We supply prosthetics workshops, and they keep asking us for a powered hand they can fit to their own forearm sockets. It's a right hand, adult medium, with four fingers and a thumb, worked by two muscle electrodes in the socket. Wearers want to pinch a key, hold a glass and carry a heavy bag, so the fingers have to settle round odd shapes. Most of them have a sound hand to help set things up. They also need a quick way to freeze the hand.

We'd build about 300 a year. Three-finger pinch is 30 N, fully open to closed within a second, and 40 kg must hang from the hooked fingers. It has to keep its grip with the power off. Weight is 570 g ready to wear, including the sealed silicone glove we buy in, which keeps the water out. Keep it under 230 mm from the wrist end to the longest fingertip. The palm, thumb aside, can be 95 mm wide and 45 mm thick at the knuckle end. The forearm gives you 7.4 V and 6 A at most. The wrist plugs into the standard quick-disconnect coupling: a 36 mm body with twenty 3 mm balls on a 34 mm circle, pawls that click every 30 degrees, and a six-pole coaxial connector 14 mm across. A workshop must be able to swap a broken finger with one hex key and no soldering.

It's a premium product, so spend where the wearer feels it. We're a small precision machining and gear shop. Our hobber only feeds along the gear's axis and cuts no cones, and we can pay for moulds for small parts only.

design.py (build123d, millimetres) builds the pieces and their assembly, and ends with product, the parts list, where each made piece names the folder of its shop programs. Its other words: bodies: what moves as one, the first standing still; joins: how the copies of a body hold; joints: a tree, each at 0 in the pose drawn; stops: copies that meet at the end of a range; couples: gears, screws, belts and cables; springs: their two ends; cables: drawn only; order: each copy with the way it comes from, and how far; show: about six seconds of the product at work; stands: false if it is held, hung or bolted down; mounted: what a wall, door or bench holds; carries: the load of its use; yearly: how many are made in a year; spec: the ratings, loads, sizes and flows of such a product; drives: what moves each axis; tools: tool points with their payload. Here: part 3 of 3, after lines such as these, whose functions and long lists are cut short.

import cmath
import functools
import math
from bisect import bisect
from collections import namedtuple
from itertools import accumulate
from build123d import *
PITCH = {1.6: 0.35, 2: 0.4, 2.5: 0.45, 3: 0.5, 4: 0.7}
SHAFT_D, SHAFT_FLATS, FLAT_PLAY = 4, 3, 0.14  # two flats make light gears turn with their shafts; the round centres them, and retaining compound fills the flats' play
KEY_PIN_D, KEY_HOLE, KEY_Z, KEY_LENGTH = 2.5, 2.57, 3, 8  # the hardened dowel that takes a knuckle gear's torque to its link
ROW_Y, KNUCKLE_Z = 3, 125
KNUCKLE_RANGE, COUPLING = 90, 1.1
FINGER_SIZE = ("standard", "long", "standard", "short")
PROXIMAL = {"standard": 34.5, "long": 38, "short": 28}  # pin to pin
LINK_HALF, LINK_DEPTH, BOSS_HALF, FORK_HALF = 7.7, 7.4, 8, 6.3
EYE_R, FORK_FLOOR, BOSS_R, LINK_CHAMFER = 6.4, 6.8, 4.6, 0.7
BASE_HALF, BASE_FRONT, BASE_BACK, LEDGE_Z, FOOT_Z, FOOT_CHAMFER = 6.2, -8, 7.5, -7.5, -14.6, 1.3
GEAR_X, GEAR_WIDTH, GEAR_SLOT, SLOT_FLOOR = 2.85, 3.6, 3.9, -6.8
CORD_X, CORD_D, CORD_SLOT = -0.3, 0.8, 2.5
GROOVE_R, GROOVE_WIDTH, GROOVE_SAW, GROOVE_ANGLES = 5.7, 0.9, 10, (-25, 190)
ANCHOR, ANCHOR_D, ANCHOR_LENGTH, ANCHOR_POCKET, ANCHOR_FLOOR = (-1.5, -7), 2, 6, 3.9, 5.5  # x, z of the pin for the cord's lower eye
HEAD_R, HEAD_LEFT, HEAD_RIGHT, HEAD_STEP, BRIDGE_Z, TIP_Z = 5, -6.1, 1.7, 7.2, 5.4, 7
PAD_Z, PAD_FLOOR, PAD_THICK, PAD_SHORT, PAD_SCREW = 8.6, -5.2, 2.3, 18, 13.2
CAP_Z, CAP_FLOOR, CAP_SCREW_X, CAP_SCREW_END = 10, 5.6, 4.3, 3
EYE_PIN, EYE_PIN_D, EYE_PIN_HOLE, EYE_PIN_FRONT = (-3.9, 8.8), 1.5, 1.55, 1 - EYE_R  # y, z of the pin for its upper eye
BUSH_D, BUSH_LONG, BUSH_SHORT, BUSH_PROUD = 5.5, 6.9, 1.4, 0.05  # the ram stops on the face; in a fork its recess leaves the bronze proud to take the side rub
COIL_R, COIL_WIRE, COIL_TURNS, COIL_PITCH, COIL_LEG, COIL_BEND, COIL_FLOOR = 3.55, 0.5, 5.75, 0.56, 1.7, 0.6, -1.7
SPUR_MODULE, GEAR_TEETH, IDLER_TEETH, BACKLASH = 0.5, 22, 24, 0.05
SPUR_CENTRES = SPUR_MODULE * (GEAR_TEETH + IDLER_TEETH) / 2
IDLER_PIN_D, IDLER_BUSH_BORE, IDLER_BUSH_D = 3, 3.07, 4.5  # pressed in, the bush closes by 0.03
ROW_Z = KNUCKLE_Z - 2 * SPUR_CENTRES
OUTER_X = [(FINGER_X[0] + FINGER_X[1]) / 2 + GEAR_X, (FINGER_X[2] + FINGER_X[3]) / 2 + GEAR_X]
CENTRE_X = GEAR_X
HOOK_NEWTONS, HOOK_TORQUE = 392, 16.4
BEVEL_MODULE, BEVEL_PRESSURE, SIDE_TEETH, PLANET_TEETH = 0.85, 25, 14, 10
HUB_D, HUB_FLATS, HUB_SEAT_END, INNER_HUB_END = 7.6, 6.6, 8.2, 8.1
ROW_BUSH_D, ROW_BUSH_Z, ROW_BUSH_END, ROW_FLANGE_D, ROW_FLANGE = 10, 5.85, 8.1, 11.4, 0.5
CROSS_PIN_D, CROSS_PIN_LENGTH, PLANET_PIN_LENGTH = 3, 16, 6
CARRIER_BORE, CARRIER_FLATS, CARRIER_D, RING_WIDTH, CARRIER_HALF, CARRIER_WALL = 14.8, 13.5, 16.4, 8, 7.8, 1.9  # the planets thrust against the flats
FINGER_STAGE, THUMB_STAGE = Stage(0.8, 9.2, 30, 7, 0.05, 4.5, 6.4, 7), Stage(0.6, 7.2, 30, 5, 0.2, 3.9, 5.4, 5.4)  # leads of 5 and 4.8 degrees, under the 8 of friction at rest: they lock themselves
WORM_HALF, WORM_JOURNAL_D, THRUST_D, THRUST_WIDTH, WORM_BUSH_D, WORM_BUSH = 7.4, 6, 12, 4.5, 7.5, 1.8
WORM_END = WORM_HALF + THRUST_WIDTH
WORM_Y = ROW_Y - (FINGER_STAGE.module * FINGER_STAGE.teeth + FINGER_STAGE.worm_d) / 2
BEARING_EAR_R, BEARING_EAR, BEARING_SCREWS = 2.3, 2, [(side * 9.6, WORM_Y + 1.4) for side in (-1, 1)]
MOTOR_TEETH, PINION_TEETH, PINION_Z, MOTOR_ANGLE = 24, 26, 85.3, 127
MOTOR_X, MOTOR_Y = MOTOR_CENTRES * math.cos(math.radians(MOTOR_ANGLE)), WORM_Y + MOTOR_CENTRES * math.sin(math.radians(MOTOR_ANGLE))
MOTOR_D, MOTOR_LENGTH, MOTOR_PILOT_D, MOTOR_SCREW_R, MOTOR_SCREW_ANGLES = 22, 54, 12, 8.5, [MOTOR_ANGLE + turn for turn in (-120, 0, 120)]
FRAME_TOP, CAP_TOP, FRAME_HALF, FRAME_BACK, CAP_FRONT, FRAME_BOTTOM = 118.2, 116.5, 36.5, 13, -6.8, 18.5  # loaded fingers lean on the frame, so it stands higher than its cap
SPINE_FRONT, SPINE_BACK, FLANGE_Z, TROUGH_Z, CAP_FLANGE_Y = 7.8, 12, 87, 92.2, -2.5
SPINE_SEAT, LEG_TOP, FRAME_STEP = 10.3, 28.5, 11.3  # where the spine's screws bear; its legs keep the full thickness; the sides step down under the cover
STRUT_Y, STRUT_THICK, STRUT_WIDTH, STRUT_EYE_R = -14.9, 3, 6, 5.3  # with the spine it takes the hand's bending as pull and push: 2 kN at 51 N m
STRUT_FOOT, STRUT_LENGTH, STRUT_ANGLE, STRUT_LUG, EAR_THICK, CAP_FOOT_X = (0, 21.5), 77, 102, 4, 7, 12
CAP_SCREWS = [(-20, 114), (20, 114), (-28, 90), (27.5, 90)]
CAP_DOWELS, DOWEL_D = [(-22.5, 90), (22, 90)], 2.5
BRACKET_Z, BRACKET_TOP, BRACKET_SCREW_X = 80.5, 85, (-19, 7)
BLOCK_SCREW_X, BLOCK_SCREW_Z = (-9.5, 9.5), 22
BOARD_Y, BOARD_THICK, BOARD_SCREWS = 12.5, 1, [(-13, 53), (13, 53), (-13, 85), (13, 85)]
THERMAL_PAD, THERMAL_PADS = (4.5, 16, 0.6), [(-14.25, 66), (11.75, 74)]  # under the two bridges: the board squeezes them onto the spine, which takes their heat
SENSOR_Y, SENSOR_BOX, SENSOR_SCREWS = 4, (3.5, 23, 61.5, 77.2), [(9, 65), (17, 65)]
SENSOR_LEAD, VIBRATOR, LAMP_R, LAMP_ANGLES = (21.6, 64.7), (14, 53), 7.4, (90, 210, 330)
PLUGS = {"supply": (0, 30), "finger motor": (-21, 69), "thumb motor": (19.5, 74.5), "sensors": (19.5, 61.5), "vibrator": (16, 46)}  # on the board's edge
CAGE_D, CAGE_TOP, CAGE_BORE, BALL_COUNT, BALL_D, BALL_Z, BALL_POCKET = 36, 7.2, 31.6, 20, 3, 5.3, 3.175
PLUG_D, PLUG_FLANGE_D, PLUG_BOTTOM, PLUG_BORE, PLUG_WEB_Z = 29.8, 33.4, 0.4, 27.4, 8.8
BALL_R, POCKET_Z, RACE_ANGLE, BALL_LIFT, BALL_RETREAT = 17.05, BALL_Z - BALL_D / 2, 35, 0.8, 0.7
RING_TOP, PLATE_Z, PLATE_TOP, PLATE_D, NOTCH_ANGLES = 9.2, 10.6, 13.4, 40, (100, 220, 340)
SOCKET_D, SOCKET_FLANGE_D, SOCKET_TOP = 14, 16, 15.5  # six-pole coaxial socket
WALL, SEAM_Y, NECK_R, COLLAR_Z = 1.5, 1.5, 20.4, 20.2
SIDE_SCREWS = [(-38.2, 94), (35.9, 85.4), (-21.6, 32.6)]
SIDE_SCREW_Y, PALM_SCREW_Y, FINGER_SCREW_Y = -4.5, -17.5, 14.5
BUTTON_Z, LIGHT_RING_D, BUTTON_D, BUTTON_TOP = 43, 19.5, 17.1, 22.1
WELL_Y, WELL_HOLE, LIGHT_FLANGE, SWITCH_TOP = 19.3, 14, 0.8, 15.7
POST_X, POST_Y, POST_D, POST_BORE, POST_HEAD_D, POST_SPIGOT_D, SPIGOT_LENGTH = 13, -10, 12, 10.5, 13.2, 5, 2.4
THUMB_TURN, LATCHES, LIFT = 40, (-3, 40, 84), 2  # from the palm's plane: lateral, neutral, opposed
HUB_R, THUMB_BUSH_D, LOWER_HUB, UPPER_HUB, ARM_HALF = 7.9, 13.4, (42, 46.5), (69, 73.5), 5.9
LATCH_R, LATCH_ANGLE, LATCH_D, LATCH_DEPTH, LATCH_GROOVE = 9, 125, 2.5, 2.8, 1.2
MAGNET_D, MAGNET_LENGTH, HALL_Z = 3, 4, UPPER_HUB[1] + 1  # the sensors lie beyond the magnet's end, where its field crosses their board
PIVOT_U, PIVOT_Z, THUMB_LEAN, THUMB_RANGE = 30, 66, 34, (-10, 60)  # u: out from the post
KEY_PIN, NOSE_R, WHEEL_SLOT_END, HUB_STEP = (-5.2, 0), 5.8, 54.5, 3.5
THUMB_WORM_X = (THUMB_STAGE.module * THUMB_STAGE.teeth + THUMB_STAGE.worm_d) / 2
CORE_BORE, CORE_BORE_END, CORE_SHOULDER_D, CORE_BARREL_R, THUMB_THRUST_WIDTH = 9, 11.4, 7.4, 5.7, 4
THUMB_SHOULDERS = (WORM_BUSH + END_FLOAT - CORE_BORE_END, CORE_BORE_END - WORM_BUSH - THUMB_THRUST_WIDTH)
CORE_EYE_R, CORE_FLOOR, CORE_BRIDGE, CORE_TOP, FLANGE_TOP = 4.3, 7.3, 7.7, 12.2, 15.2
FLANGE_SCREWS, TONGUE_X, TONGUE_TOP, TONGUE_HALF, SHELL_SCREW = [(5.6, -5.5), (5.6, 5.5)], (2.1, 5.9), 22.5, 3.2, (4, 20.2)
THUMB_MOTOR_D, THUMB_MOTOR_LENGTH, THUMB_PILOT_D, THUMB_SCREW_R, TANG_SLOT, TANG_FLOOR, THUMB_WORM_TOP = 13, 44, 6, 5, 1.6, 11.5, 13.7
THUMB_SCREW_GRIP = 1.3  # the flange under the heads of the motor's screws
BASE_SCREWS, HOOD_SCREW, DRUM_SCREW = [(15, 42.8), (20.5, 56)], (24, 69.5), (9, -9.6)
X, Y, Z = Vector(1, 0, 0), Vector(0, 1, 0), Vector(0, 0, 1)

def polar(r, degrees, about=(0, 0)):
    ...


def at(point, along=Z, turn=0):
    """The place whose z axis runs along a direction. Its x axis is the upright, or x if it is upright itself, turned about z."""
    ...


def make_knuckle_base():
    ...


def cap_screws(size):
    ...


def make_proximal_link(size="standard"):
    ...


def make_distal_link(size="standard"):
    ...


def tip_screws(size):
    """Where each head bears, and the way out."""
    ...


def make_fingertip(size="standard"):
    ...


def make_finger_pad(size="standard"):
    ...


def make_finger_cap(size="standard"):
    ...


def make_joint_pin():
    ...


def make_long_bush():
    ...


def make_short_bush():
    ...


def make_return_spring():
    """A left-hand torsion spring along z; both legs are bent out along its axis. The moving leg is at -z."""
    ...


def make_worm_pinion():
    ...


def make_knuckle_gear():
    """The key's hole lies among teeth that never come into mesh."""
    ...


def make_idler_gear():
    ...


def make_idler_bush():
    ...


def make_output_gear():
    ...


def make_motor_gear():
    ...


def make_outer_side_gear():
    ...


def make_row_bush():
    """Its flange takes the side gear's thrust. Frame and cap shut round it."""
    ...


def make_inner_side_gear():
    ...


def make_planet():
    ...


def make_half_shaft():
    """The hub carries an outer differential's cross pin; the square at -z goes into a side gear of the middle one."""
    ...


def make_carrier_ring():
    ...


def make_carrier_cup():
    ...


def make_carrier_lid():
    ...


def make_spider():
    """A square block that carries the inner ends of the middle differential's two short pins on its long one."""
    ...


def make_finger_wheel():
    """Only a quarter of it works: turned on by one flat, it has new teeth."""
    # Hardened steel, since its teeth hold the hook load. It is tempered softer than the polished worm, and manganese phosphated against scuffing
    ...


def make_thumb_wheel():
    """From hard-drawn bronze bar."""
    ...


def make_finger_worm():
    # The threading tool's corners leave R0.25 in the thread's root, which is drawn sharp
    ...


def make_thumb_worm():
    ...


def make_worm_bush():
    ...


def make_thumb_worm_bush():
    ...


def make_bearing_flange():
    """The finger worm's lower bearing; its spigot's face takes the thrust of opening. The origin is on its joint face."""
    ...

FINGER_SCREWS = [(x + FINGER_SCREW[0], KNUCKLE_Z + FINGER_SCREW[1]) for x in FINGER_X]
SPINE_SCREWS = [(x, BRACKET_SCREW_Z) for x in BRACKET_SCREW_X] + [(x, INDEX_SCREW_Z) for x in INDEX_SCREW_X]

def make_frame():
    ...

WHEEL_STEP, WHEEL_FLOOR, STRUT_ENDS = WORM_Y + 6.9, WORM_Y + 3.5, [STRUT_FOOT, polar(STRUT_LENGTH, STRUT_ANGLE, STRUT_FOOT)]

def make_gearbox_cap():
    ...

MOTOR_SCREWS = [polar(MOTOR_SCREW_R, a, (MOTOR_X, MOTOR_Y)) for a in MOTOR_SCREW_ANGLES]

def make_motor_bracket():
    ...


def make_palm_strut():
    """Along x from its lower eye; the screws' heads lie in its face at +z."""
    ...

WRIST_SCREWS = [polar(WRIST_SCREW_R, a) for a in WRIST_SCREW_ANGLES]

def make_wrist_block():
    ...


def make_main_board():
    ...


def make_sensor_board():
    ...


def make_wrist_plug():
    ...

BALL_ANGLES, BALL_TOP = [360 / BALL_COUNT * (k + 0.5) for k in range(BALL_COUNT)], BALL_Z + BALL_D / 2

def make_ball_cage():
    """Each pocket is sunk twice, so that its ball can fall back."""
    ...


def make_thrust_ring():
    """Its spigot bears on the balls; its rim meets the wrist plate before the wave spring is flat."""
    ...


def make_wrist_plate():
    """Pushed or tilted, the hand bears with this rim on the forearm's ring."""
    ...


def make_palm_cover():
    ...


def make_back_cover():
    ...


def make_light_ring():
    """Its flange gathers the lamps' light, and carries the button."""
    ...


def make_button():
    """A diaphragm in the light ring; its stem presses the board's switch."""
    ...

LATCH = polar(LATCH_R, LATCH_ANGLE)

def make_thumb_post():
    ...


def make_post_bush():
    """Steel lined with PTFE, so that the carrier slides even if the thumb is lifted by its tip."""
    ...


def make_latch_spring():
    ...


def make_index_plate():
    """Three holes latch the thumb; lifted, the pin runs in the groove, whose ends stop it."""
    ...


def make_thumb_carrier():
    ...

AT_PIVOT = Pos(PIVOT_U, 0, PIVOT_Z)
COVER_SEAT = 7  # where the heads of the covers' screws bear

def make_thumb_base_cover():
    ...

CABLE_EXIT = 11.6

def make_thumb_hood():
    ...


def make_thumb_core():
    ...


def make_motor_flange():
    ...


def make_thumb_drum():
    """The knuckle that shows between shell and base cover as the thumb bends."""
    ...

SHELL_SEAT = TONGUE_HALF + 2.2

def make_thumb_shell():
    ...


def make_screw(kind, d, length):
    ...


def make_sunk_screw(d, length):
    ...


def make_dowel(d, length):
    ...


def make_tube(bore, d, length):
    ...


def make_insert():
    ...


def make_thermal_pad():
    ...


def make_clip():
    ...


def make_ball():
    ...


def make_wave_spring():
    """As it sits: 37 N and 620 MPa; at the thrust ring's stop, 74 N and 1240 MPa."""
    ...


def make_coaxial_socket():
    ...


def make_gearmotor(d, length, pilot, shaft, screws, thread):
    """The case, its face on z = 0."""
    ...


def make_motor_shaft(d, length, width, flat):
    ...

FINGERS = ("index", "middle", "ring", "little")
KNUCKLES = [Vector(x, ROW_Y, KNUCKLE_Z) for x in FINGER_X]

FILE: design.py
MIDDLE_JOINTS = [k + Z * PROXIMAL[size] for k, size in zip(KNUCKLES, FINGER_SIZE)]
OUTERS = [Vector(x, ROW_Y, ROW_Z) for x in OUTER_X]
CENTRE = Vector(CENTRE_X, ROW_Y, ROW_Z)
OUTPUTS = [(centre, X * side) for centre in OUTERS for side in (1, -1)]  # one for each finger
CARRIER = Location((POST_X, POST_Y, 0), (0, 0, -THUMB_TURN))
THUMB = CARRIER * Location((PIVOT_U, 0, PIVOT_Z), (0, THUMB_LEAN, 0))
WORM_TURN = 90  # its gap faces the wheel
FINGER_WORM = Location((0, WORM_Y, ROW_Z), (0, 0, WORM_TURN))
FINGER_MOTOR = Pos(MOTOR_X, MOTOR_Y, BRACKET_Z)
MOTOR_TURN = MOTOR_ANGLE + 180 + 180 / MOTOR_TEETH + (MOTOR_ANGLE - WORM_TURN) * PINION_TEETH / MOTOR_TEETH
THUMB_WORM = THUMB * Location((THUMB_WORM_X, 0, 0), (0, 0, 180 - THUMB_LEAN * THUMB_STAGE.teeth))
THUMB_MOTOR = THUMB * at((THUMB_WORM_X, 0, FLANGE_TOP), -Z)
FINGER_MOTOR_HOLES = [polar(MOTOR_SCREW_R, a) for a in MOTOR_SCREW_ANGLES]
THUMB_MOTOR_HOLES = [(0, -THUMB_SCREW_R), (0, THUMB_SCREW_R)]


def of_size(points, size):
    return [Location(p) for p, s in zip(points, FINGER_SIZE) if s == size]


if __name__ == "__main__":
    pin, clip, long_bush, short_bush, knuckle_gear = make_joint_pin(), make_clip(), make_long_bush(), make_short_bush(), make_knuckle_gear()
    base, idler, spring, planet, outer_side_gear, inner_side_gear = make_knuckle_base(), make_idler_gear(), make_return_spring(), make_planet(), make_outer_side_gear(), make_inner_side_gear()
    link, distal, tip, pad, cap = make_proximal_link(), make_distal_link(), make_fingertip(), make_finger_pad(), make_finger_cap()
    output_gear, half_shaft, carrier_ring, post_bush, ball = make_output_gear(), make_half_shaft(), make_carrier_ring(), make_post_bush(), make_ball()
    small_screw, cap_screw, strut_screw = make_screw("miniature", 1.6, 3), make_screw("ISO7045", 1.6, 4), make_sunk_screw(4, 10)
    finger_screw, frame_screw, gearbox_screw, palm_screw = make_screw("ISO7380", 3, 8), make_screw("ISO7380", 2.5, 6), make_screw("ISO4762", 2.5, 8), make_screw("ISO7380", 2.5, 16)
    block_screw, wrist_screw, side_screw, motor_screw = make_screw("ISO7380", 3, 10), make_screw("ISO4762", 3, 8), make_screw("ISO4762", 2, 10), make_sunk_screw(2, 8)
    pan_screw, flange_screw, face_screw, shell_screw = make_screw("ISO7045", 2, 4), make_screw("ISO4762", 2, 6), make_screw("ISO4762", 1.6, 4), make_screw("ISO7045", 2, 6)
    idler_pin, cross_pin, dowel, insert = make_dowel(IDLER_PIN_D, 12), make_dowel(CROSS_PIN_D, CROSS_PIN_LENGTH), make_dowel(DOWEL_D, 8), make_insert()
    row_bush, idler_bush, gear_key, eye_pin = make_row_bush(), make_idler_bush(), make_dowel(KEY_PIN_D, KEY_LENGTH), make_dowel(EYE_PIN_D, 6)
    anchor_pin, planet_pin, lid, thumb_worm_bush = make_dowel(ANCHOR_D, ANCHOR_LENGTH), make_dowel(CROSS_PIN_D, PLANET_PIN_LENGTH), make_carrier_lid(), make_thumb_worm_bush()
    thermal_pad = make_thermal_pad()
    pins = [at(p, X) for p in KNUCKLES + MIDDLE_JOINTS] + [THUMB * Rot(0, -THUMB_LEAN, 0) * at((0, 0, 0), Y)]
    gear_face = X * (GEAR_X - GEAR_WIDTH / 2)
    assembly = Compound(children=[
        Location() * make_ball_cage(),  # Ball cage-1
        *[Pos(*polar(BALL_R, a), BALL_Z) * ball for a in BALL_ANGLES],  # Wrist ball
        Location() * make_thrust_ring(),  # Thrust ring-1
        Pos(0, 0, RING_TOP) * make_wave_spring(),  # Wave spring-1
        Location() * make_wrist_plug(),  # Wrist plug-1
        Location() * make_wrist_plate(),  # Wrist plate-1
        Location() * make_coaxial_socket(),  # Coaxial socket-1
        *[at((x, y, PLUG_WEB_Z), -Z) * wrist_screw for x, y in WRIST_SCREWS],  # Wrist screw
        Location() * make_wrist_block(),  # Wrist block-1
        *[at((x, FRAME_BACK, BLOCK_SCREW_Z), Y) * block_screw for x in BLOCK_SCREW_X],  # Block screw
        Location() * make_frame(),  # Frame-1
        Location() * make_gearbox_cap(),  # Gearbox cap-1
        *[at((x, SPINE_FRONT, z), Y) * gearbox_screw for x, z in CAP_SCREWS],  # Gearbox screw
        *[at((x, ROW_Y - 4, z), Y) * dowel for x, z in CAP_DOWELS],  # Gearbox dowel
        Location((STRUT_FOOT[0], STRUT_Y, STRUT_FOOT[1]), (90, 0, STRUT_ANGLE)) * make_palm_strut(),  # Palm strut-1
        *[at((x, STRUT_Y - STRUT_THICK, z), -Y) * strut_screw for x, z in STRUT_ENDS],  # Strut screw
        Location() * make_motor_bracket(),  # Motor bracket-1
        *[at((x, SPINE_SEAT, z), Y) * frame_screw for x, z in SPINE_SCREWS],  # Frame screw
        FINGER_MOTOR * make_gearmotor(MOTOR_D, MOTOR_LENGTH, MOTOR_PILOT_D, SHAFT_D, FINGER_MOTOR_HOLES, 2),  # Finger gearmotor-1
        FINGER_MOTOR * Rot(0, 0, MOTOR_TURN) * make_motor_shaft(SHAFT_D, PINION_Z + GEAR_WIDTH - BRACKET_Z, SHAFT_FLATS, GEAR_WIDTH),  # Finger motor shaft-1
        *[Pos(x, y, BRACKET_TOP) * motor_screw for x, y in MOTOR_SCREWS],  # Motor screw
        at((MOTOR_X, MOTOR_Y, PINION_Z), Z, MOTOR_TURN) * make_motor_gear(),  # Motor gear-1
        FINGER_WORM * make_finger_worm(),  # Finger worm-1
        FINGER_WORM * Pos(0, 0, WORM_HALF) * make_tube(WORM_JOURNAL_D, THRUST_D - 0.2, THRUST_WIDTH / 2),  # Thrust bearing shaft washer-1
        FINGER_WORM * Pos(0, 0, WORM_END - THRUST_WIDTH / 2) * make_tube(WORM_JOURNAL_D + 0.2, THRUST_D, THRUST_WIDTH / 2),  # Thrust bearing housing washer-1
        FINGER_WORM * Pos(0, 0, WORM_END) * make_worm_bush(),  # Worm bush-1
        Pos(0, WORM_Y, TROUGH_Z) * make_bearing_flange(),  # Bearing flange-1
        *[at((x, y, TROUGH_Z - BEARING_EAR), -Z) * flange_screw for x, y in BEARING_SCREWS],  # Bearing screw
        at((0, ROW_Y, ROW_Z), X, 90) * make_finger_wheel(),  # Finger worm wheel-1
        at(CENTRE, X) * make_carrier_cup(),  # Carrier cup-1
        *[at(CENTRE + X * side * CARRIER_HALF, -X * side) * lid for side in (1, -1)],  # Carrier lid
        at(CENTRE, X) * make_spider(),  # Spider-1
        *[at(CENTRE + Z * side * CROSS_PIN_LENGTH / 2, -Z * side) * planet_pin for side in (1, -1)],  # Planet pin
        *[at(CENTRE, X * side) * inner_side_gear for side in (1, -1)],  # Inner side gear
        *[at(centre, X * side) * half_shaft for centre, side in zip(OUTERS, (1, -1))],  # Half shaft
        *[at(centre, X) * carrier_ring for centre in OUTERS],  # Carrier ring
        *[at(centre - Y * CROSS_PIN_LENGTH / 2, Y) * cross_pin for centre in (*OUTERS, CENTRE)],  # Cross pin
        *[at(centre, way * side, 180 / PLANET_TEETH) * planet for centre, way in ((OUTERS[0], Y), (OUTERS[1], Y), (CENTRE, Y), (CENTRE, Z)) for side in (1, -1)],  # Planet
        *[at(centre, way) * outer_side_gear for centre, way in OUTPUTS],  # Outer side gear
        *[at(centre + way * ROW_BUSH_Z, way) * row_bush for centre, way in OUTPUTS],  # Row bush
        *[at(centre + way * HUB_SEAT_END, way) * output_gear for centre, way in OUTPUTS],  # Output gear
        *[Location(p) * base for p in KNUCKLES],  # Knuckle base
        *[at(p + gear_face - Z * SPUR_CENTRES, X, 180 / IDLER_TEETH) * idler for p in KNUCKLES],  # Idler gear
        *[at(p + gear_face - Z * SPUR_CENTRES, X) * idler_bush for p in KNUCKLES],  # Idler bush
        *[at(p - X * 5.8 - Z * SPUR_CENTRES, X) * idler_pin for p in KNUCKLES],  # Idler pin
        *[at(p + gear_face, X) * knuckle_gear for p in KNUCKLES],  # Knuckle gear
        at((0, WORM_Y, PINION_Z), Z, WORM_TURN) * make_worm_pinion(),  # Worm pinion-1
        *[Location(p + Vector(GEAR_X, 0, KEY_Z)) * gear_key for p in KNUCKLES],  # Gear key
        *[at(p + Vector(-3, *EYE_PIN), X) * eye_pin for p in MIDDLE_JOINTS],  # Cord pin
        *[at(p + Vector(ANCHOR[0], BASE_BACK - 0.2, ANCHOR[1]), -Y) * anchor_pin for p in KNUCKLES],  # Anchor pin
        *[at(p - X * (BASE_HALF + BUSH_PROUD), X) * long_bush for p in KNUCKLES],  # Long bush
        *[at(p + X * (HEAD_RIGHT + BUSH_PROUD), -X) * long_bush for p in MIDDLE_JOINTS],  # Long bush
        *[at(p + X * (BASE_HALF + BUSH_PROUD), -X) * short_bush for p in KNUCKLES],  # Short bush
        *[at(p + X * BOSS_HALF, -X) * short_bush for p in MIDDLE_JOINTS],  # Short bush
        *[THUMB * at((0, side * BOSS_HALF, 0), -Y * side) * short_bush for side in (1, -1)],  # Short bush
        *[place * pin for place in pins],  # Joint pin
        *[place * at(Z * side * (BOSS_HALF + 0.02), Z * side, 180) * clip for place in pins for side in (1, -1)],  # Clip
        *[place * link for place in of_size(KNUCKLES, "standard")],  # Proximal link
        Location(KNUCKLES[1]) * make_proximal_link("long"),  # Long proximal link-1
        Location(KNUCKLES[3]) * make_proximal_link("short"),  # Short proximal link-1
        *[place * pad for place in of_size(KNUCKLES, "standard")],  # Finger pad
        Location(KNUCKLES[1]) * make_finger_pad("long"),  # Long finger pad-1
        Location(KNUCKLES[3]) * make_finger_pad("short"),  # Short finger pad-1
        *[place * cap for place in of_size(KNUCKLES, "standard")],  # Finger cap
        Location(KNUCKLES[1]) * make_finger_cap("long"),  # Long finger cap-1
        Location(KNUCKLES[3]) * make_finger_cap("short"),  # Short finger cap-1
        *[place * distal for place in of_size(MIDDLE_JOINTS, "standard")],  # Distal link
        Location(MIDDLE_JOINTS[1]) * make_distal_link("long"),  # Long distal link-1
        Location(MIDDLE_JOINTS[3]) * make_distal_link("short"),  # Short distal link-1
        *[place * tip for place in of_size(MIDDLE_JOINTS, "standard")],  # Fingertip
        Location(MIDDLE_JOINTS[1]) * make_fingertip("long"),  # Long fingertip-1
        Location(MIDDLE_JOINTS[3]) * make_fingertip("short"),  # Short fingertip-1
        *[at(p + X * (HEAD_LEFT + 0.6), X) * spring for p in MIDDLE_JOINTS],  # Return spring
        *[at(p + Vector(0, PAD_FLOOR - 1, -PAD_SCREW), -Y) * small_screw for p in MIDDLE_JOINTS],  # Pad screw
        *[at(p + seat, out) * small_screw for p, size in zip(MIDDLE_JOINTS, FINGER_SIZE) for seat, out in tip_screws(size)],  # Tip screw
        *[at(p + Vector(x, CAP_FLOOR + 1, z), Y) * cap_screw for p, size in zip(KNUCKLES, FINGER_SIZE) for x, z in cap_screws(size)],  # Finger cap screw
        *[at((x, FINGER_SCREW_Y, z), Y) * finger_screw for x, z in FINGER_SCREWS],  # Finger screw
        Pos(POST_X, POST_Y, 0) * make_thumb_post(),  # Thumb post-1
        Pos(POST_X, POST_Y, UPPER_HUB[1]) * make_latch_spring(),  # Latch spring-1
        Location() * make_index_plate(),  # Index plate-1
        CARRIER * make_thumb_carrier(),  # Thumb carrier-1
        *[CARRIER * Pos(0, 0, hub[0]) * post_bush for hub in (LOWER_HUB, UPPER_HUB)],  # Post bush
        CARRIER * Pos(*LATCH, LOWER_HUB[0] - LATCH_DEPTH) * make_dowel(LATCH_D, 8),  # Latch pin-1
        CARRIER * Pos(*LATCH, UPPER_HUB[1] - MAGNET_LENGTH) * make_dowel(MAGNET_D, MAGNET_LENGTH),  # Magnet-1
        CARRIER * AT_PIVOT * Rot(90, 0, 0) * make_thumb_wheel(),  # Thumb worm wheel-1
        CARRIER * at((PIVOT_U + KEY_PIN[0], -5, PIVOT_Z + KEY_PIN[1]), Y) * make_dowel(KEY_PIN_D, 10),  # Key pin-1
        CARRIER * make_thumb_base_cover(),  # Thumb base cover-1
        *[CARRIER * at((u, side * COVER_SEAT, z), Y * side) * pan_screw for k, (u, z) in enumerate(BASE_SCREWS) for side in (-1, 1)[k:]],  # Base cover screw
        CARRIER * make_thumb_hood(),  # Thumb hood-1
        CARRIER * at((HOOD_SCREW[0], -COVER_SEAT, HOOD_SCREW[1]), -Y) * small_screw,  # Hood screw-1
        THUMB * make_thumb_core(),  # Thumb core-1
        THUMB_WORM * make_thumb_worm(),  # Thumb worm-1
        THUMB_WORM * Pos(0, 0, THUMB_SHOULDERS[1]) * make_tube(SHAFT_D, CORE_BORE - 0.2, THUMB_THRUST_WIDTH / 2),  # Thumb bearing shaft washer-1
        THUMB_WORM * Pos(0, 0, THUMB_SHOULDERS[1] + THUMB_THRUST_WIDTH / 2) * make_tube(SHAFT_D + 0.2, CORE_BORE, THUMB_THRUST_WIDTH / 2),  # Thumb bearing housing washer-1
        *[THUMB_WORM * Pos(0, 0, z) * thumb_worm_bush for z in (-CORE_BORE_END, CORE_BORE_END - WORM_BUSH)],  # Thumb worm bush
        THUMB * make_motor_flange(),  # Motor flange-1
        *[THUMB * Pos(x, y, FLANGE_TOP) * flange_screw for x, y in FLANGE_SCREWS],  # Flange screw
        THUMB_MOTOR * make_gearmotor(THUMB_MOTOR_D, THUMB_MOTOR_LENGTH, THUMB_PILOT_D, 3, THUMB_MOTOR_HOLES, 1.6),  # Thumb gearmotor-1
        THUMB_WORM * at((0, 0, FLANGE_TOP), -Z) * make_motor_shaft(3, 3.5, TANG_SLOT - 0.05, 2.3),  # Thumb motor shaft-1
        *[THUMB_MOTOR * Pos(x, y, THUMB_SCREW_GRIP) * face_screw for x, y in THUMB_MOTOR_HOLES],  # Thumb motor screw
        THUMB * make_thumb_drum(),  # Thumb drum-1
        THUMB * at((DRUM_SCREW[0], BOSS_HALF + 0.9, DRUM_SCREW[1]), Y) * small_screw,  # Drum screw-1
        THUMB * make_thumb_shell(),  # Thumb shell-1
        THUMB * at((SHELL_SCREW[0], SHELL_SEAT, SHELL_SCREW[1]), Y) * shell_screw,  # Shell screw-1
        *[at((x, SPINE_BACK, z), Y, 90) * thermal_pad for x, z in THERMAL_PADS],  # Thermal pad
        Plane((0, BOARD_Y, 0), x_dir=X, z_dir=Y).location * make_main_board(),  # Main board-1
        *[at((x, BOARD_Y + BOARD_THICK, z), Y) * pan_screw for x, z in BOARD_SCREWS],  # Board screw
        Plane((0, SENSOR_Y, 0), x_dir=X, z_dir=-Y).location * make_sensor_board(),  # Sensor board-1
        *[at((x, SENSOR_Y - BOARD_THICK, z), -Y) * pan_screw for x, z in SENSOR_SCREWS],  # Board screw
        at((VIBRATOR[0], SPINE_FRONT, VIBRATOR[1]), -Y) * make_tube(0, 10, 2.7),  # Vibrator-1
        Location() * make_palm_cover(),  # Palm cover-1
        *[at((x, PALM_SCREW_Y, z), -Y) * palm_screw for x, z in CAP_SCREWS[:2]],  # Palm screw
        *[at((x, SIDE_SCREW_Y, z), -Y) * side_screw for x, z in SIDE_SCREWS],  # Side screw
        Location() * make_back_cover(),  # Back cover-1
        *[at((x, SEAM_Y, z), -Y) * insert for x, z in SIDE_SCREWS],  # Insert
        at((0, WELL_Y, BUTTON_Z), Y) * make_button(),  # Button-1

        at((0, WELL_Y, BUTTON_Z), Y) * make_light_ring(),  # Light ring-1
    ])


# ---------------------------------------------------------------- the product
def copies(name, *numbers):
    return [f"{name}-{n}" for n in numbers]


def every(name, count):
    return copies(name, *range(1, count + 1))


def sized(name, k):
    """The copy of a finger's piece that comes in three lengths."""
    size = FINGER_SIZE[k]
    return f"{name}-{FINGER_SIZE[:k + 1].count(size)}" if size == "standard" else f"{size.capitalize()} {name.lower()}-1"


def xyz(vector):
    return [round(v, 4) + 0.0 for v in Vector(vector)]


def spot(place, *point):
    return xyz((place * Pos(*point)).position)


def way(place, *direction):
    return xyz((place * Pos(*direction)).position - place.position)


def put(what, source=None, travel=25, **more):
    step = {"put": [what] if isinstance(what, str) else what, **more}
    return {**step, "from": xyz(source), "travel": travel} if source else step


def group(name, *steps):
    return {"group": name, "steps": list(steps)}


def washers(bearing):
    return [f"{bearing} bearing {ring} washer-1" for ring in ("shaft", "housing")]


def made(material, finish, *names, **more):
    return {name: {"folder": name.lower().replace(" ", "_"), "material": material, "finish": finish, **more} for name in names}


def three(*names):
    return [f"{size}{name.lower()}".capitalize() for name in names for size in ("", "long ", "short ")]


def thread(d, start, end, male=False):
    return {"male": male, "d": d, "pitch": PITCH[d], "from": list(start), "to": list(end)}


ALUMINIUM, STAINLESS, GEAR_STEEL, BRONZE = "aluminium 7075-T6", "stainless steel 303", "alloy steel 42CrMo4", "phosphor bronze"
COVER_COLOUR, PAD_COLOUR = "#3a383e plastic", "#323032 rubber"
FINGER_GEARMOTOR = "DC gear motor 22 mm, 7.4 V 20 W, 16000 rpm, 4.4 mN m per A, planetary 27:1, with encoder"
THUMB_GEARMOTOR = "DC gear motor 13 mm, 7.4 V 6 W, 17500 rpm, 4 mN m per A, planetary 44:1, with encoder"
THRUST_BEARINGS = {"Thrust": ("F6-12M, 6 x 12 x 4.5, 1.6 kN at rest", 1.1), "Thumb": ("F4-9M, 4 x 9 x 4, 0.64 kN at rest", 0.6)}
SMALL_SCREW = {"bought": "miniature pan head screw M1.6x3, head 2.4", "material": "steel", "finish": "blackened steel", "grams": 0.06, "threads": [thread(1.6, (0, 0, 0), (0, 0, -3), True)]}
# The finger screws are of class 12.9
SCREWS = {"Wrist screw": "ISO4762 M3x8", "Block screw": "ISO7380 M3x10", "Gearbox screw": "ISO4762 M2.5x8", "Frame screw": "ISO7380 M2.5x6", "Motor screw": "ISO10642 M2x8", "Strut screw": "ISO10642 M4x10", "Bearing screw": "ISO4762 M2x6",
          "Finger cap screw": "ISO7045 M1.6x4", "Finger screw": "ISO7380 M3x8", "Base cover screw": "ISO7045 M2x4", "Flange screw": "ISO4762 M2x6", "Thumb motor screw": "ISO4762 M1.6x4",
          "Shell screw": "ISO7045 M2x6", "Board screw": "ISO7045 M2x4", "Palm screw": "ISO7380 M2.5x16", "Side screw": "ISO4762 M2x10", "Clip": "DIN6799 2.3"}
STANDARD = {"Wrist ball": "BALL 3", "Gearbox dowel": "ISO2338 2.5x8", "Key pin": "ISO2338 2.5x10", "Magnet": "MAGNET 3x4", "Insert": "INSERT M2x4"}
HARD_PINS = {"Planet pin": (CROSS_PIN_D, PLANET_PIN_LENGTH), "Cross pin": (CROSS_PIN_D, CROSS_PIN_LENGTH), "Idler pin": (IDLER_PIN_D, 12), "Gear key": (KEY_PIN_D, KEY_LENGTH), "Latch pin": (LATCH_D, 8),
             "Cord pin": (EYE_PIN_D, 6), "Anchor pin": (ANCHOR_D, ANCHOR_LENGTH)}
PIECES = {
    **made(ALUMINIUM, "aluminium", "Knuckle base", *three("Proximal link", "Distal link"), "Frame", "Gearbox cap", "Motor bracket", "Wrist block", "Thumb carrier", "Thumb core", "Motor flange", "Palm strut"),
    **made(ALUMINIUM, "#232225 anodised aluminium", "Wrist plate"),
    **made("acetal (POM)", "#232225 plastic", "Ball cage"),
    **made("acetal (POM)", "#8c858c plastic", "Thrust ring"),
    **made(STAINLESS, "stainless steel", "Thumb post", "Carrier lid"),
    **made(STAINLESS, "dark grey paint", "Post bush"),
    **made("stainless steel 420", "stainless steel", "Wrist plug", "Index plate", "Joint pin"),
    **made(GEAR_STEEL, "blackened steel", "Knuckle gear", "Idler gear", "Output gear", "Motor gear", "Worm pinion"),
    **made(GEAR_STEEL, "steel", "Outer side gear", "Inner side gear", "Planet", "Half shaft", "Carrier cup", "Carrier ring", "Spider", "Finger worm", "Thumb worm"),
    **made(GEAR_STEEL, "blackened steel", "Finger worm wheel"),
    **made(BRONZE, "bronze", "Thumb worm wheel", "Long bush", "Short bush", "Idler bush", "Row bush", "Worm bush", "Thumb worm bush", "Bearing flange"),
    **made("stainless spring steel 301", "stainless steel", "Return spring", flexible=True),
    **made("stainless steel 304", "stainless steel", "Latch spring"),
    **made("rubber NBR", PAD_COLOUR, *three("Fingertip", "Finger pad"), "Button"),
    **made("PA12", COVER_COLOUR, "Palm cover", "Back cover", "Thumb shell", "Thumb hood", "Thumb drum", "Thumb base cover", *three("Finger cap")),
    **made("acrylic", "clear", "Light ring"),
    **made("FR4", "black", "Main board", "Sensor board"),
    **{name: {"bought": size, "finish": "blackened steel"} for name, size in SCREWS.items()},
    **{name: {"bought": size} for name, size in STANDARD.items()},
    **{name: SMALL_SCREW for name in ("Pad screw", "Tip screw", "Hood screw", "Drum screw")},
    **{name: {"bought": f"hardened and ground dowel pin {d} x {length}, ISO 8734", "material": "steel", "finish": "steel", "grams": round(0.0062 * d * d * length, 2)} for name, (d, length) in HARD_PINS.items()},
    **{f"{name} bearing {ring} washer": {"bought": f"thrust ball bearing {size}", "material": "steel", "finish": "steel", "grams": grams} for name, (size, grams) in THRUST_BEARINGS.items() for ring in ("shaft", "housing")},
    "Wave spring": {"bought": "wave spring washer 31.6 x 35.8 x 0.5, three waves, free height 2.2", "material": "spring steel", "finish": "blackened steel", "grams": 0.9, "flexible": True},
    "Coaxial socket": {"bought": "six-pole coaxial wrist socket, 8.4 V 6 A", "material": "plastic", "finish": "black plastic", "grams": 4},
    "Thermal pad": {"bought": "self-adhesive insulating silicone thermal pad 4.5 x 16 x 0.6, 3 W/mK", "material": "silicone", "finish": "light grey rubber", "grams": 0.13},
    "Vibrator": {"bought": "coin vibration motor 10 x 2.7, 3 V 0.2 W", "material": "steel", "finish": "steel", "grams": 0.9},
    "Finger gearmotor": {"bought": FINGER_GEARMOTOR, "material": "steel", "finish": "black paint", "grams": 90, "threads": [thread(2, (x, y, 0), (x, y, -4.5)) for x, y in FINGER_MOTOR_HOLES]},
    "Finger motor shaft": {"bought": FINGER_GEARMOTOR, "material": "steel", "finish": "steel", "grams": 1.2},
    "Thumb gearmotor": {"bought": THUMB_GEARMOTOR, "material": "steel", "finish": "steel", "grams": 27, "threads": [thread(1.6, (x, y, 0), (x, y, -4.5)) for x, y in THUMB_MOTOR_HOLES]},
    "Thumb motor shaft": {"bought": THUMB_GEARMOTOR, "material": "steel", "finish": "steel", "grams": 0.5},
}

BODIES = {
    "socket": ["Ball cage-1", "Thrust ring-1", *every("Wrist ball", BALL_COUNT)],
    "palm": ["Frame-1", "Gearbox cap-1", "Motor bracket-1", "Wrist block-1", "Wrist plate-1", "Wrist plug-1", "Wave spring-1", "Coaxial socket-1", "Finger gearmotor-1", "Thumb post-1", "Latch spring-1", "Index plate-1",
             "Main board-1", *every("Thermal pad", 2), "Sensor board-1", "Vibrator-1", "Palm cover-1", "Back cover-1", "Button-1", "Light ring-1", *every("Wrist screw", 3), *every("Block screw", 2), *every("Gearbox screw", 4),
             *every("Gearbox dowel", 2), *every("Frame screw", 4), *every("Motor screw", 3), *every("Board screw", 6), *every("Palm screw", 2), *every("Side screw", 3), *every("Insert", 3),
             "Palm strut-1", *every("Strut screw", 2), "Thrust bearing housing washer-1", "Worm bush-1", "Bearing flange-1", *every("Bearing screw", 2), *every("Anchor pin", 4),
             *every("Row bush", 4), *every("Knuckle base", 4), *every("Idler pin", 4), *every("Long bush", 4), *every("Short bush", 4), *every("Finger screw", 4)],
    "differentials": ["Finger worm wheel-1", "Carrier cup-1", *every("Carrier lid", 2), "Spider-1", *every("Planet pin", 2), *every("Inner side gear", 2), *every("Half shaft", 2), *every("Carrier ring", 2),
                      *every("Cross pin", 3), *every("Planet", 8), *every("Outer side gear", 4), *every("Output gear", 4)],
    "finger worm": ["Finger worm-1", "Worm pinion-1", "Thrust bearing shaft washer-1"],
    "finger motor": ["Finger motor shaft-1", "Motor gear-1"],
    "thumb carrier": ["Thumb carrier-1", *every("Post bush", 2), "Latch pin-1", "Magnet-1", "Thumb worm wheel-1", "Key pin-1", "Joint pin-9", *copies("Clip", 17, 18), "Thumb base cover-1",
                      *every("Base cover screw", 3), "Thumb hood-1", "Hood screw-1"],
    "thumb": ["Thumb core-1", *copies("Short bush", 9, 10), *every("Thumb worm bush", 2), "Thumb bearing housing washer-1", "Motor flange-1", *every("Flange screw", 2), "Thumb gearmotor-1", *every("Thumb motor screw", 2),
              "Thumb drum-1", "Drum screw-1", "Thumb shell-1", "Shell screw-1"],
    "thumb worm": ["Thumb worm-1", "Thumb motor shaft-1", "Thumb bearing shaft washer-1"],
}
# Glue on metal is retaining compound; screws in metal are set with threadlocker, which no join names
JOINS = [
    *[[dowel, "Frame-1", "press"] for dowel in every("Gearbox dowel", 2)],
    *[[bush, "Thumb core-1", "glue"] for bush in every("Thumb worm bush", 2)],
    *[[f"Output gear-{n}", f"Outer side gear-{n}", "glue"] for n in (1, 2, 3, 4)],
    *[[f"Cross pin-{n}", f"Carrier ring-{n}", "press"] for n in (1, 2)],
    *[[name, "Carrier cup-1", "glue"] for name in (*every("Carrier lid", 2), "Finger worm wheel-1")],
    *[[name, "Carrier cup-1", "press"] for name in ("Cross pin-3", *every("Planet pin", 2))],
    ["Worm bush-1", "Gearbox cap-1", "press"],
    *[[name, "Thumb carrier-1", "press"] for name in ("Post bush-1", "Post bush-2", "Latch pin-1", "Key pin-1", "Joint pin-9")],
    *[[bush, "Thumb core-1", "press"] for bush in copies("Short bush", 9, 10)],
    *[[insert, "Back cover-1", "press"] for insert in every("Insert", 3)],  # knurled, and pressed in hot
    *[[pad, "Frame-1", "glue"] for pad in every("Thermal pad", 2)],  # by their own adhesive film
    ["Worm pinion-1", "Finger worm-1", "glue"], ["Motor gear-1", "Finger motor shaft-1", "glue"],
    ["Magnet-1", "Thumb carrier-1", "glue"], ["Vibrator-1", "Frame-1", "glue"], ["Light ring-1", "Back cover-1", "glue"], ["Button-1", "Light ring-1", "glue"],
]
JOINTS = [
    {"name": "wrist", "type": "hinge", "on": "socket", "moves": "palm", "at": [0, 0, BALL_Z], "axis": xyz(Z), "holds_by": ["Wave spring-1", "Thrust ring-1"]},
    {"name": "grip", "type": "hinge", "on": "palm", "moves": "differentials", "at": xyz(CENTRE), "axis": xyz(X), "range": [0, KNUCKLE_RANGE]},
    {"name": "finger worm", "type": "hinge", "on": "palm", "moves": "finger worm", "at": xyz(FINGER_WORM.position), "axis": xyz(Z)},
    {"name": "finger motor", "type": "hinge", "on": "palm", "moves": "finger motor", "at": xyz(FINGER_MOTOR.position), "axis": xyz(Z)},
    {"name": "thumb latch", "type": "turn-slide", "on": "palm", "moves": "thumb carrier", "at": [POST_X, POST_Y, LOWER_HUB[1]], "axis": xyz(Z),
     "range": {"slide": [0, LIFT], "turn": [THUMB_TURN - LATCHES[2], THUMB_TURN - LATCHES[0]]}, "after": {"thumb latch.slide": LIFT}, "holds_by": ["Latch pin-1", "Index plate-1"]},
    {"name": "thumb", "type": "hinge", "on": "thumb carrier", "moves": "thumb", "at": xyz(THUMB.position), "axis": way(THUMB, 0, -1, 0), "range": list(THUMB_RANGE)},  # all of it when opposed; in the other latches palm and index finger end it sooner
    {"name": "thumb worm", "type": "hinge", "on": "thumb", "moves": "thumb worm", "at": xyz(THUMB_WORM.position), "axis": way(THUMB, 0, 0, 1)},
]
COUPLES = [
    {"follows": "finger worm", "drive": "grip", "ratio": FINGER_STAGE.teeth, "between": ["Finger worm-1", "Finger worm wheel-1"]},
    {"follows": "finger motor", "drive": "finger worm", "ratio": -PINION_TEETH / MOTOR_TEETH, "between": ["Motor gear-1", "Worm pinion-1"]},
    {"follows": "thumb worm", "drive": "thumb", "ratio": THUMB_STAGE.teeth, "between": ["Thumb worm-1", "Thumb worm wheel-1"]},
]
SPRINGS = [{"copy": "Latch spring-1", "from": ["palm", [POST_X, POST_Y, BRACKET_Z]], "to": ["thumb carrier", [POST_X, POST_Y, UPPER_HUB[1]]]}]
CORDS, FINGER_STEPS = [], []
for k, (finger, size, knuckle, joint) in enumerate(zip(FINGERS, FINGER_SIZE, KNUCKLES, MIDDLE_JOINTS)):
    n, m, base_copy, link_copy, distal_copy = k + 1, k + 5, f"Knuckle base-{k + 1}", sized("Proximal link", k), sized("Distal link", k)
    proximal, distal = f"{finger} proximal", f"{finger} distal"
    BODIES[f"{finger} idler"] = [f"Idler gear-{n}", f"Idler bush-{n}"]
    BODIES[proximal] = [link_copy, sized("Finger pad", k), sized("Finger cap", k), f"Knuckle gear-{n}", f"Gear key-{n}", f"Joint pin-{n}", *copies("Clip", 2 * n - 1, 2 * n), f"Long bush-{m}", f"Short bush-{m}",
                        f"Return spring-{n}", f"Pad screw-{n}", *copies("Finger cap screw", 2 * n - 1, 2 * n)]
    BODIES[distal] = [distal_copy, sized("Fingertip", k), f"Joint pin-{m}", *copies("Clip", 2 * m - 1, 2 * m), *copies("Tip screw", 2 * n - 1, 2 * n), f"Cord pin-{n}"]
    JOINS += [[f"{name}-{n}", base_copy, "press"] for name in ("Long bush", "Short bush", "Idler pin")] + [[f"{name}-{m}", link_copy, "press"] for name in ("Long bush", "Short bush")]
    JOINS += [[f"Idler bush-{n}", f"Idler gear-{n}", "press"], [f"Gear key-{n}", link_copy, "press"], [f"Cord pin-{n}", distal_copy, "glue"], [f"Anchor pin-{n}", base_copy, "glue"],
              [f"Joint pin-{n}", link_copy, "press"], [f"Joint pin-{m}", distal_copy, "press"]]
    JOINTS += [{"name": f"{finger} idler", "type": "hinge", "on": "palm", "moves": f"{finger} idler", "at": xyz(knuckle + X * GEAR_X - Z * SPUR_CENTRES), "axis": xyz(X)},
               {"name": f"{finger} knuckle", "type": "hinge", "on": "palm", "moves": proximal, "at": xyz(knuckle), "axis": xyz(X), "range": [0, KNUCKLE_RANGE]},
               {"name": f"{finger} second joint", "type": "hinge", "on": proximal, "moves": distal, "at": xyz(joint), "axis": xyz(X), "range": [0, round(COUPLING * KNUCKLE_RANGE)]}]
    COUPLES += [{"follows": f"{finger} idler", "drive": "grip", "ratio": -GEAR_TEETH / IDLER_TEETH, "between": [f"Idler gear-{n}", f"Output gear-{n}"]},
                {"follows": f"{finger} knuckle", "drive": f"{finger} idler", "ratio": -IDLER_TEETH / GEAR_TEETH, "between": [f"Knuckle gear-{n}", f"Idler gear-{n}"]},
                {"follows": f"{finger} second joint", "drive": f"{finger} knuckle", "ratio": COUPLING, "cable": True}]  # 1.1 up to 45 degrees, 0.95 over the whole stroke
    SPRINGS.append({"copy": f"Return spring-{n}", "from": [proximal, xyz(joint + (COIL_FLOOR + 1.1, COIL_R, 0))], "to": [distal, xyz(joint + (HEAD_LEFT - 1.6, 0, -COIL_R))]})
    # Pre-stretched polyethylene braid of 1200 N, 380 N under the hook load. It is spliced to length on a jig, with an eye for each pin; the eyes are not drawn
    CORDS.append({"d": CORD_D, "finish": "black plastic", "through": [
        ["palm", xyz(knuckle + (CORD_X, GROOVE_R + 0.4, ANCHOR[1] + 1)), xyz(Z)], ["palm", xyz(knuckle + (CORD_X, GROOVE_R + 0.4, 0)), xyz(Z)],
        [proximal, xyz(knuckle + (CORD_X, 3.6, FORK_FLOOR + 1)), [0, -0.33, 0.94]], [proximal, xyz(joint + (CORD_X, -2.8, -7.4)), [0, -0.33, 0.94]], [proximal, xyz(joint + (CORD_X, -HEAD_R - 0.4, 0)), xyz(Z)],
        [distal, xyz(joint + (CORD_X, EYE_PIN[0], EYE_PIN[1] - 1)), [0, 0.2, 0.98]]]})
    FINGER_STEPS += [
        group(f"{finger} links", put(link_copy), put(f"Gear key-{n}", -Z), put(f"Long bush-{m}", -X), put(f"Short bush-{m}", X), put(f"Return spring-{n}", -X), put(distal_copy, Z), put(f"Joint pin-{m}", -X),
              put(copies("Clip", 2 * m - 1, 2 * m), Z, 6), put(f"Cord pin-{n}", X), put(sized("Fingertip", k), Z, 35), put(f"Tip screw-{2 * n - 1}", -Y), put(f"Tip screw-{2 * n}", Y), put(sized("Finger pad", k), -Y), put(f"Pad screw-{n}", -Y),
              put(sized("Finger cap", k), Y), put(copies("Finger cap screw", 2 * n - 1, 2 * n), Y)),
        group(f"{finger} idler", put(f"Idler gear-{n}"), put(f"Idler bush-{n}", X)),
        group(f"{finger} finger", put(base_copy), put(f"Anchor pin-{n}", Y), put(f"Long bush-{n}", -X), put(f"Short bush-{n}", X), put(f"@{finger} idler", -Z), put(f"Idler pin-{n}", -X), put(f"Knuckle gear-{n}", Z),
              put(f"@{finger} links", Z), put(f"Joint pin-{n}", -X), put(copies("Clip", 2 * n - 1, 2 * n), Z, 6)),
        put(f"@{finger} finger", Z), put(f"Finger screw-{n}", Y)]


def outer_differential(n):
    return group(f"outer differential {n}", put(f"Half shaft-{n}"), put(f"Carrier ring-{n}", X), put(copies("Planet", 2 * n - 1, 2 * n), X), put(f"Cross pin-{n}", Y),
                 *[step for m, side in ((2 * n - 1, X), (2 * n, -X)) for step in (put(f"Outer side gear-{m}", side), put(f"Row bush-{m}", side), put(f"Output gear-{m}", side))])


THUMB_X, THUMB_Y, THUMB_Z, OUT = (Vector(way(place, *axis)) for place, axis in ((THUMB, X), (THUMB, Y), (THUMB, Z), (CARRIER, X)))
ORDER = [
    put("Frame-1"), put(every("Gearbox dowel", 2), -Y), outer_differential(1), outer_differential(2),
    group("differentials", put("Carrier cup-1"), put(copies("Planet", 5, 6, 7, 8), -X), put("Spider-1", -X), put("Cross pin-3", Y), put("Planet pin-1", Z), put("Planet pin-2", -Z),
          put("Inner side gear-1", X), put("Carrier lid-1", X), put("Inner side gear-2", -X), put("Carrier lid-2", -X), put("Finger worm wheel-1", -X), put("@outer differential 1", X), put("@outer differential 2", -X)),
    put("@differentials", -Y, 30),
    group("finger worm", put("Finger worm-1"), put(washers("Thrust"), Z)),
    group("gearbox cap", put("Gearbox cap-1"), put("Worm bush-1", Z), put("@finger worm", -Z, 30), put("Bearing flange-1", -Z), put(every("Bearing screw", 2), -Z), put("Worm pinion-1", -Z)),
    put("@gearbox cap", -Y, 30), put(every("Gearbox screw", 4), Y),
    group("finger motor", put("Motor bracket-1"), put(["Finger gearmotor-1", "Finger motor shaft-1"], -Z), put(every("Motor screw", 3), Z), put("Motor gear-1", Z)),
    put("@finger motor", path=[[0, 0, -5], [0, -40, 0]]), put(copies("Frame screw", 1, 2), Y),
    put("Sensor board-1", -Y), put(copies("Board screw", 5, 6), -Y), put("Vibrator-1", -Y),
    group("thumb worm", put("Thumb worm-1"), put(washers("Thumb"), THUMB_Z)),
    group("thumb motor", put("Motor flange-1"), put(["Thumb gearmotor-1", "Thumb motor shaft-1"], THUMB_Z), put(every("Thumb motor screw", 2), -THUMB_Z)),
    group("thumb drive", put("Thumb core-1"), put("Short bush-9", THUMB_Y), put("Short bush-10", -THUMB_Y), put("Thumb worm bush-1", THUMB_Z, 30), put("@thumb worm", THUMB_Z, 30),
          put("Thumb worm bush-2", THUMB_Z), put("@thumb motor", THUMB_Z), put(every("Flange screw", 2), THUMB_Z, 50)),
    group("thumb", put("Thumb carrier-1"), put("Post bush-1", -Z), put("Post bush-2", Z), put("Latch pin-1", -Z), put("Magnet-1", Z), put("Thumb worm wheel-1", OUT), put("Key pin-1", THUMB_Y),
          put("Thumb hood-1", Z), put("Hood screw-1", -THUMB_Y), put("@thumb drive", THUMB_X, 30), put("Joint pin-9", -THUMB_Y), put(copies("Clip", 17, 18), Z, 6),
          put("Thumb drum-1", THUMB_X), put("Drum screw-1", THUMB_Y), put("Thumb shell-1", THUMB_Z, 70), put("Shell screw-1", THUMB_Y),
          put("Thumb base cover-1", OUT * 0.34 - Z * 0.94, 45), put("Base cover screw-1", -THUMB_Y), put(copies("Base cover screw", 2, 3), THUMB_Y),
          put("Thumb post-1", Z, 60), put("Latch spring-1", Z), put("Index plate-1", path=[[0, 0, -LATCH_DEPTH - 0.2], [0, 30, 0]])),
    put("@thumb", path=[[0, 0, -5], [20, -40, 0]]), put(copies("Frame screw", 3, 4), Y),
    put("Wrist block-1", -Z), put(every("Block screw", 2), Y), put("Palm strut-1", -Y), put(every("Strut screw", 2), -Y), put(every("Thermal pad", 2), Y), put("Main board-1", Y), put(every("Board screw", 4), Y),
    group("wrist", put("Wrist plug-1"), put("Ball cage-1", Z), put(every("Wrist ball", BALL_COUNT), Z), put("Thrust ring-1", Z), put("Wave spring-1", Z), put("Coaxial socket-1", Z), put("Wrist plate-1", Z)),
    put("@wrist", -Z), put(every("Wrist screw", 3), -Z),
    *FINGER_STEPS,
    group("back cover", put("Back cover-1"), put(every("Insert", 3), -Y), put("Light ring-1", Y), put("Button-1", Y)),
    put("@back cover", Y, 30), put("Palm cover-1", path=[[0, -22.5, 0], [-60, -4, 0]]), put(every("Palm screw", 2), -Y), put(every("Side screw", 3), -Y),
]


def leads(points, *wires):
    """Wires side by side along one way in the palm; each is (diameter, colour, shift)."""
    return [{"d": d, "finish": f"{colour} plastic", "through": [["palm", xyz(Vector(p) + shift), xyz(Vector(heading).normalized())] for p, heading in points]} for d, colour, shift in wires]


def plug(name):
    return PLUGS[name][0], BOARD_Y + BOARD_THICK + 1, PLUGS[name][1]


def thumb_lead(side):
    """From the motor's end along the shell, over the worm wheel, out of the hood, round the post, and in a slack loop under the back cover."""
    y = 0.65 * side
    in_thumb = [((THUMB_WORM_X, 7.2 * side, FLANGE_TOP + THUMB_MOTOR_LENGTH - 3), (0, 0, -1)), ((THUMB_WORM_X - 0.5, 7.3 * side, 44), (-0.15, 0, -1)), ((7.4, 5.4 * side, 33), (-0.4, -0.4 * side, -1)),
                ((3.2, 1.4 * side, 25.6), (-0.7, -0.4 * side, -1)), ((1.2, y, 20.5), (-0.1, 0, -1)), ((0.6, y, 13.8), (-0.3, 0, -1))]
    in_carrier = [((PIVOT_U - 6, y, PIVOT_Z + 7.2), (-0.77, 0, -0.64)), ((15.4, y, 66.1), (-1, 0, 0)), ((CABLE_EXIT - 0.6, y, 70.5), (-0.2, 0.2, 1)), ((9.2 + y, 5.5, 72.9), (-0.4, 0.9, 0))]
    in_palm = [((24, -1, 78 + y), (0.3, 1, 0.2)), ((32, 7, 81 + y), (0.3, 1, 0)), ((28, 15, 78 + y), (-1, 0.3, -0.4)), (Vector(plug("thumb motor")) + Z * y, (-1, 0, 0))]
    return {"d": 1.2, "finish": "light grey plastic", "through": [[name, spot(place, *p), xyz(Vector(way(place, *heading)).normalized())]
                                                                  for name, place, points in (("thumb", THUMB, in_thumb), ("thumb carrier", CARRIER, in_carrier), ("palm", Location(), in_palm)) for p, heading in points]}


MOTOR_EXIT = (*polar(MOTOR_D / 2, 150, (MOTOR_X, MOTOR_Y)), 37)  # the leads leave above the boss of the covers' screw
CABLES = [
    *leads([((0, 0, SOCKET_TOP), Z), ((0, 7.2, 22.7), Y), (plug("supply"), Z)], (1.3, "red", X * 1.6), (1.3, "black", X * 0.1), (1.6, "light grey", X * -1.6)),
    *leads([(MOTOR_EXIT, (-0.87, 0.5, 0.3)), ((-21.5, 4.6, 44), (-0.25, 0.2, 1)), ((-27.5, 9.5, 61), (-0.2, 0.3, 1)), (plug("finger motor"), X)],
           (1.3, "red", Vector(0, 0, 2.9)), (1.3, "black", Vector(0, -0.7, 0)), (1.2, "light grey", Vector(0, 0.7, -2.2))),
    thumb_lead(-1), thumb_lead(1),
    *leads([((SENSOR_LEAD[0], SENSOR_Y, SENSOR_LEAD[1]), Y), ((24.2, 11, 63), Y), (plug("sensors"), -X)], (1, "black", Vector())),
    *leads([((VIBRATOR[0] + 5, SPINE_FRONT - 1.4, VIBRATOR[1]), X), ((22.6, 10.5, 50), (0, 0.75, -0.66)), (plug("vibrator"), -X)], (0.8, "blue", Vector())),
]
LATERAL, OPPOSED = THUMB_TURN - LATCHES[0], THUMB_TURN - LATCHES[2]

product = {
    "name": "Myoelectric hand prosthesis",
    "yearly": 300,
    "stands": False,
    "mounted": ["Ball cage-1"],  # the forearm's coupling grips the balls, and they hold the cage
    "pieces": PIECES,
    "bodies": BODIES,
    "joins": JOINS,
    "joints": JOINTS,
    "couples": COUPLES,
    "springs": SPRINGS,
    "stops": [{"joint": "thumb latch.slide", "at": 0, "between": ["Thumb carrier-1", "Index plate-1"]}, {"joint": "thumb latch.slide", "at": LIFT, "between": ["Post bush-2", "Thumb post-1"]}],
    # Fingers: 878 to 1 at 32 % (planetary 81, spur pair 97, worm 41), shared by four knuckles; rated at 2.5 A, peak at 5.8 A. Thumb: 1320 to 1 at 32 % (80 and 40); rated at 1 A, peak at 1.55 A.
    # Peak current flows only to finish a grip, in one motor at a time; then the worm holds.
    "drives": [{"joint": "grip", "by": ["Finger gearmotor-1", "Finger motor shaft-1"], "rated": 3.1, "peak": 7.1, "speed": 109},
               {"joint": "thumb", "by": ["Thumb gearmotor-1", "Thumb motor shaft-1"], "rated": 1.6, "peak": 2.5, "speed": 79}],
    "tools": [{"on": "Gearbox cap-1", "at": [0, -30, 100], "payload_kg": 40}, {"on": "Long fingertip-1", "at": xyz(MIDDLE_JOINTS[1] + (0, -7, 28)), "payload_kg": 1.5},
              {"on": "Thumb shell-1", "at": spot(THUMB, 3, 0, 72), "payload_kg": 3}],
    "carries": [{"on": [sized("Proximal link", k) for k in range(4)], "newtons": HOOK_NEWTONS, "way": xyz(Z)}],
    # Battery rail: 7.4 V (6 to 8.4), 6 A at most, from the forearm's cell through the coaxial socket, the red and black leads, plug J1 and a 6.3 A fuse.
    #   Finger motor: drivers U4 and U5, bridge Q2 to Q5, plug J2, red and black leads. Thumb motor: drivers U6 and U7, bridge Q6 to Q9, plug J3, first grey lead.
    #   Comparator U8 chops them at 5.8 A (shunt R1, amplifier U9) and 1.55 A (shunt R2, amplifier U10), without the controller.
    # Logic rail: 3.3 V, 0.25 A, from regulator U1 on the main board.
    #   Two electrodes and the service line: analogue inputs of controller U2, plug J1, grey lead. Finger encoder: plug J2, grey lead. Thumb encoder: plug J3, second grey lead.
    #   Two linear Hall sensors for the thumb's latch: analogue inputs, plug J4, black lead. Vibrator: transistor Q1, plug J5, blue lead. Attitude sensor, buzzer, lamps and button are on the board.
    #   The button switches both bridges off through diodes D5 and D6, whatever the controller does, and so does a reset; the worms hold the grip without current, so there are no brakes.
    "cables": CORDS + CABLES,
    "order": ORDER,
    "show": [{"move": {"thumb latch.slide": LIFT}, "seconds": 0.2}, {"move": {"thumb latch.turn": OPPOSED}, "seconds": 0.5}, {"move": {"thumb latch.slide": 0}, "seconds": 0.2},
             {"move": {"grip": 42, "thumb": 18}, "seconds": 0.7}, {"move": {"wrist": -50}, "seconds": 0.7}, {"move": {"grip": 0, "thumb": -5}, "seconds": 0.5},
             {"move": {"thumb latch.slide": LIFT}, "seconds": 0.2}, {"move": {"thumb latch.turn": LATERAL}, "seconds": 0.6}, {"move": {"thumb latch.slide": 0}, "seconds": 0.2},
             {"move": {"grip": 82}, "seconds": 0.8}, {"move": {"thumb": 40}, "seconds": 0.7}, {"move": {"wrist": 0}, "seconds": 0.6}, {"move": {"grip": 0, "thumb": 0}, "seconds": 0.8}],
    "spec": {"grams": 570, "size": [None, None, 208], "volts": 7.4,
             "loads": [{"joint": "grip", "newton_metres": HOOK_TORQUE}, {"on": "Fingertip-1", "newtons": 15, "way": [0, 1, 0]}, {"on": "Thumb shell-1", "newtons": 30, "way": xyz(THUMB_X), "at": spot(THUMB, 3, 0, 72)},
                       *[{"on": sized("Proximal link", k), "newtons": 100, "way": [0, 1, 0], "at": xyz(joint - Y * LINK_DEPTH - Z * 9)} for k, joint in enumerate(MIDDLE_JOINTS)]]},
}
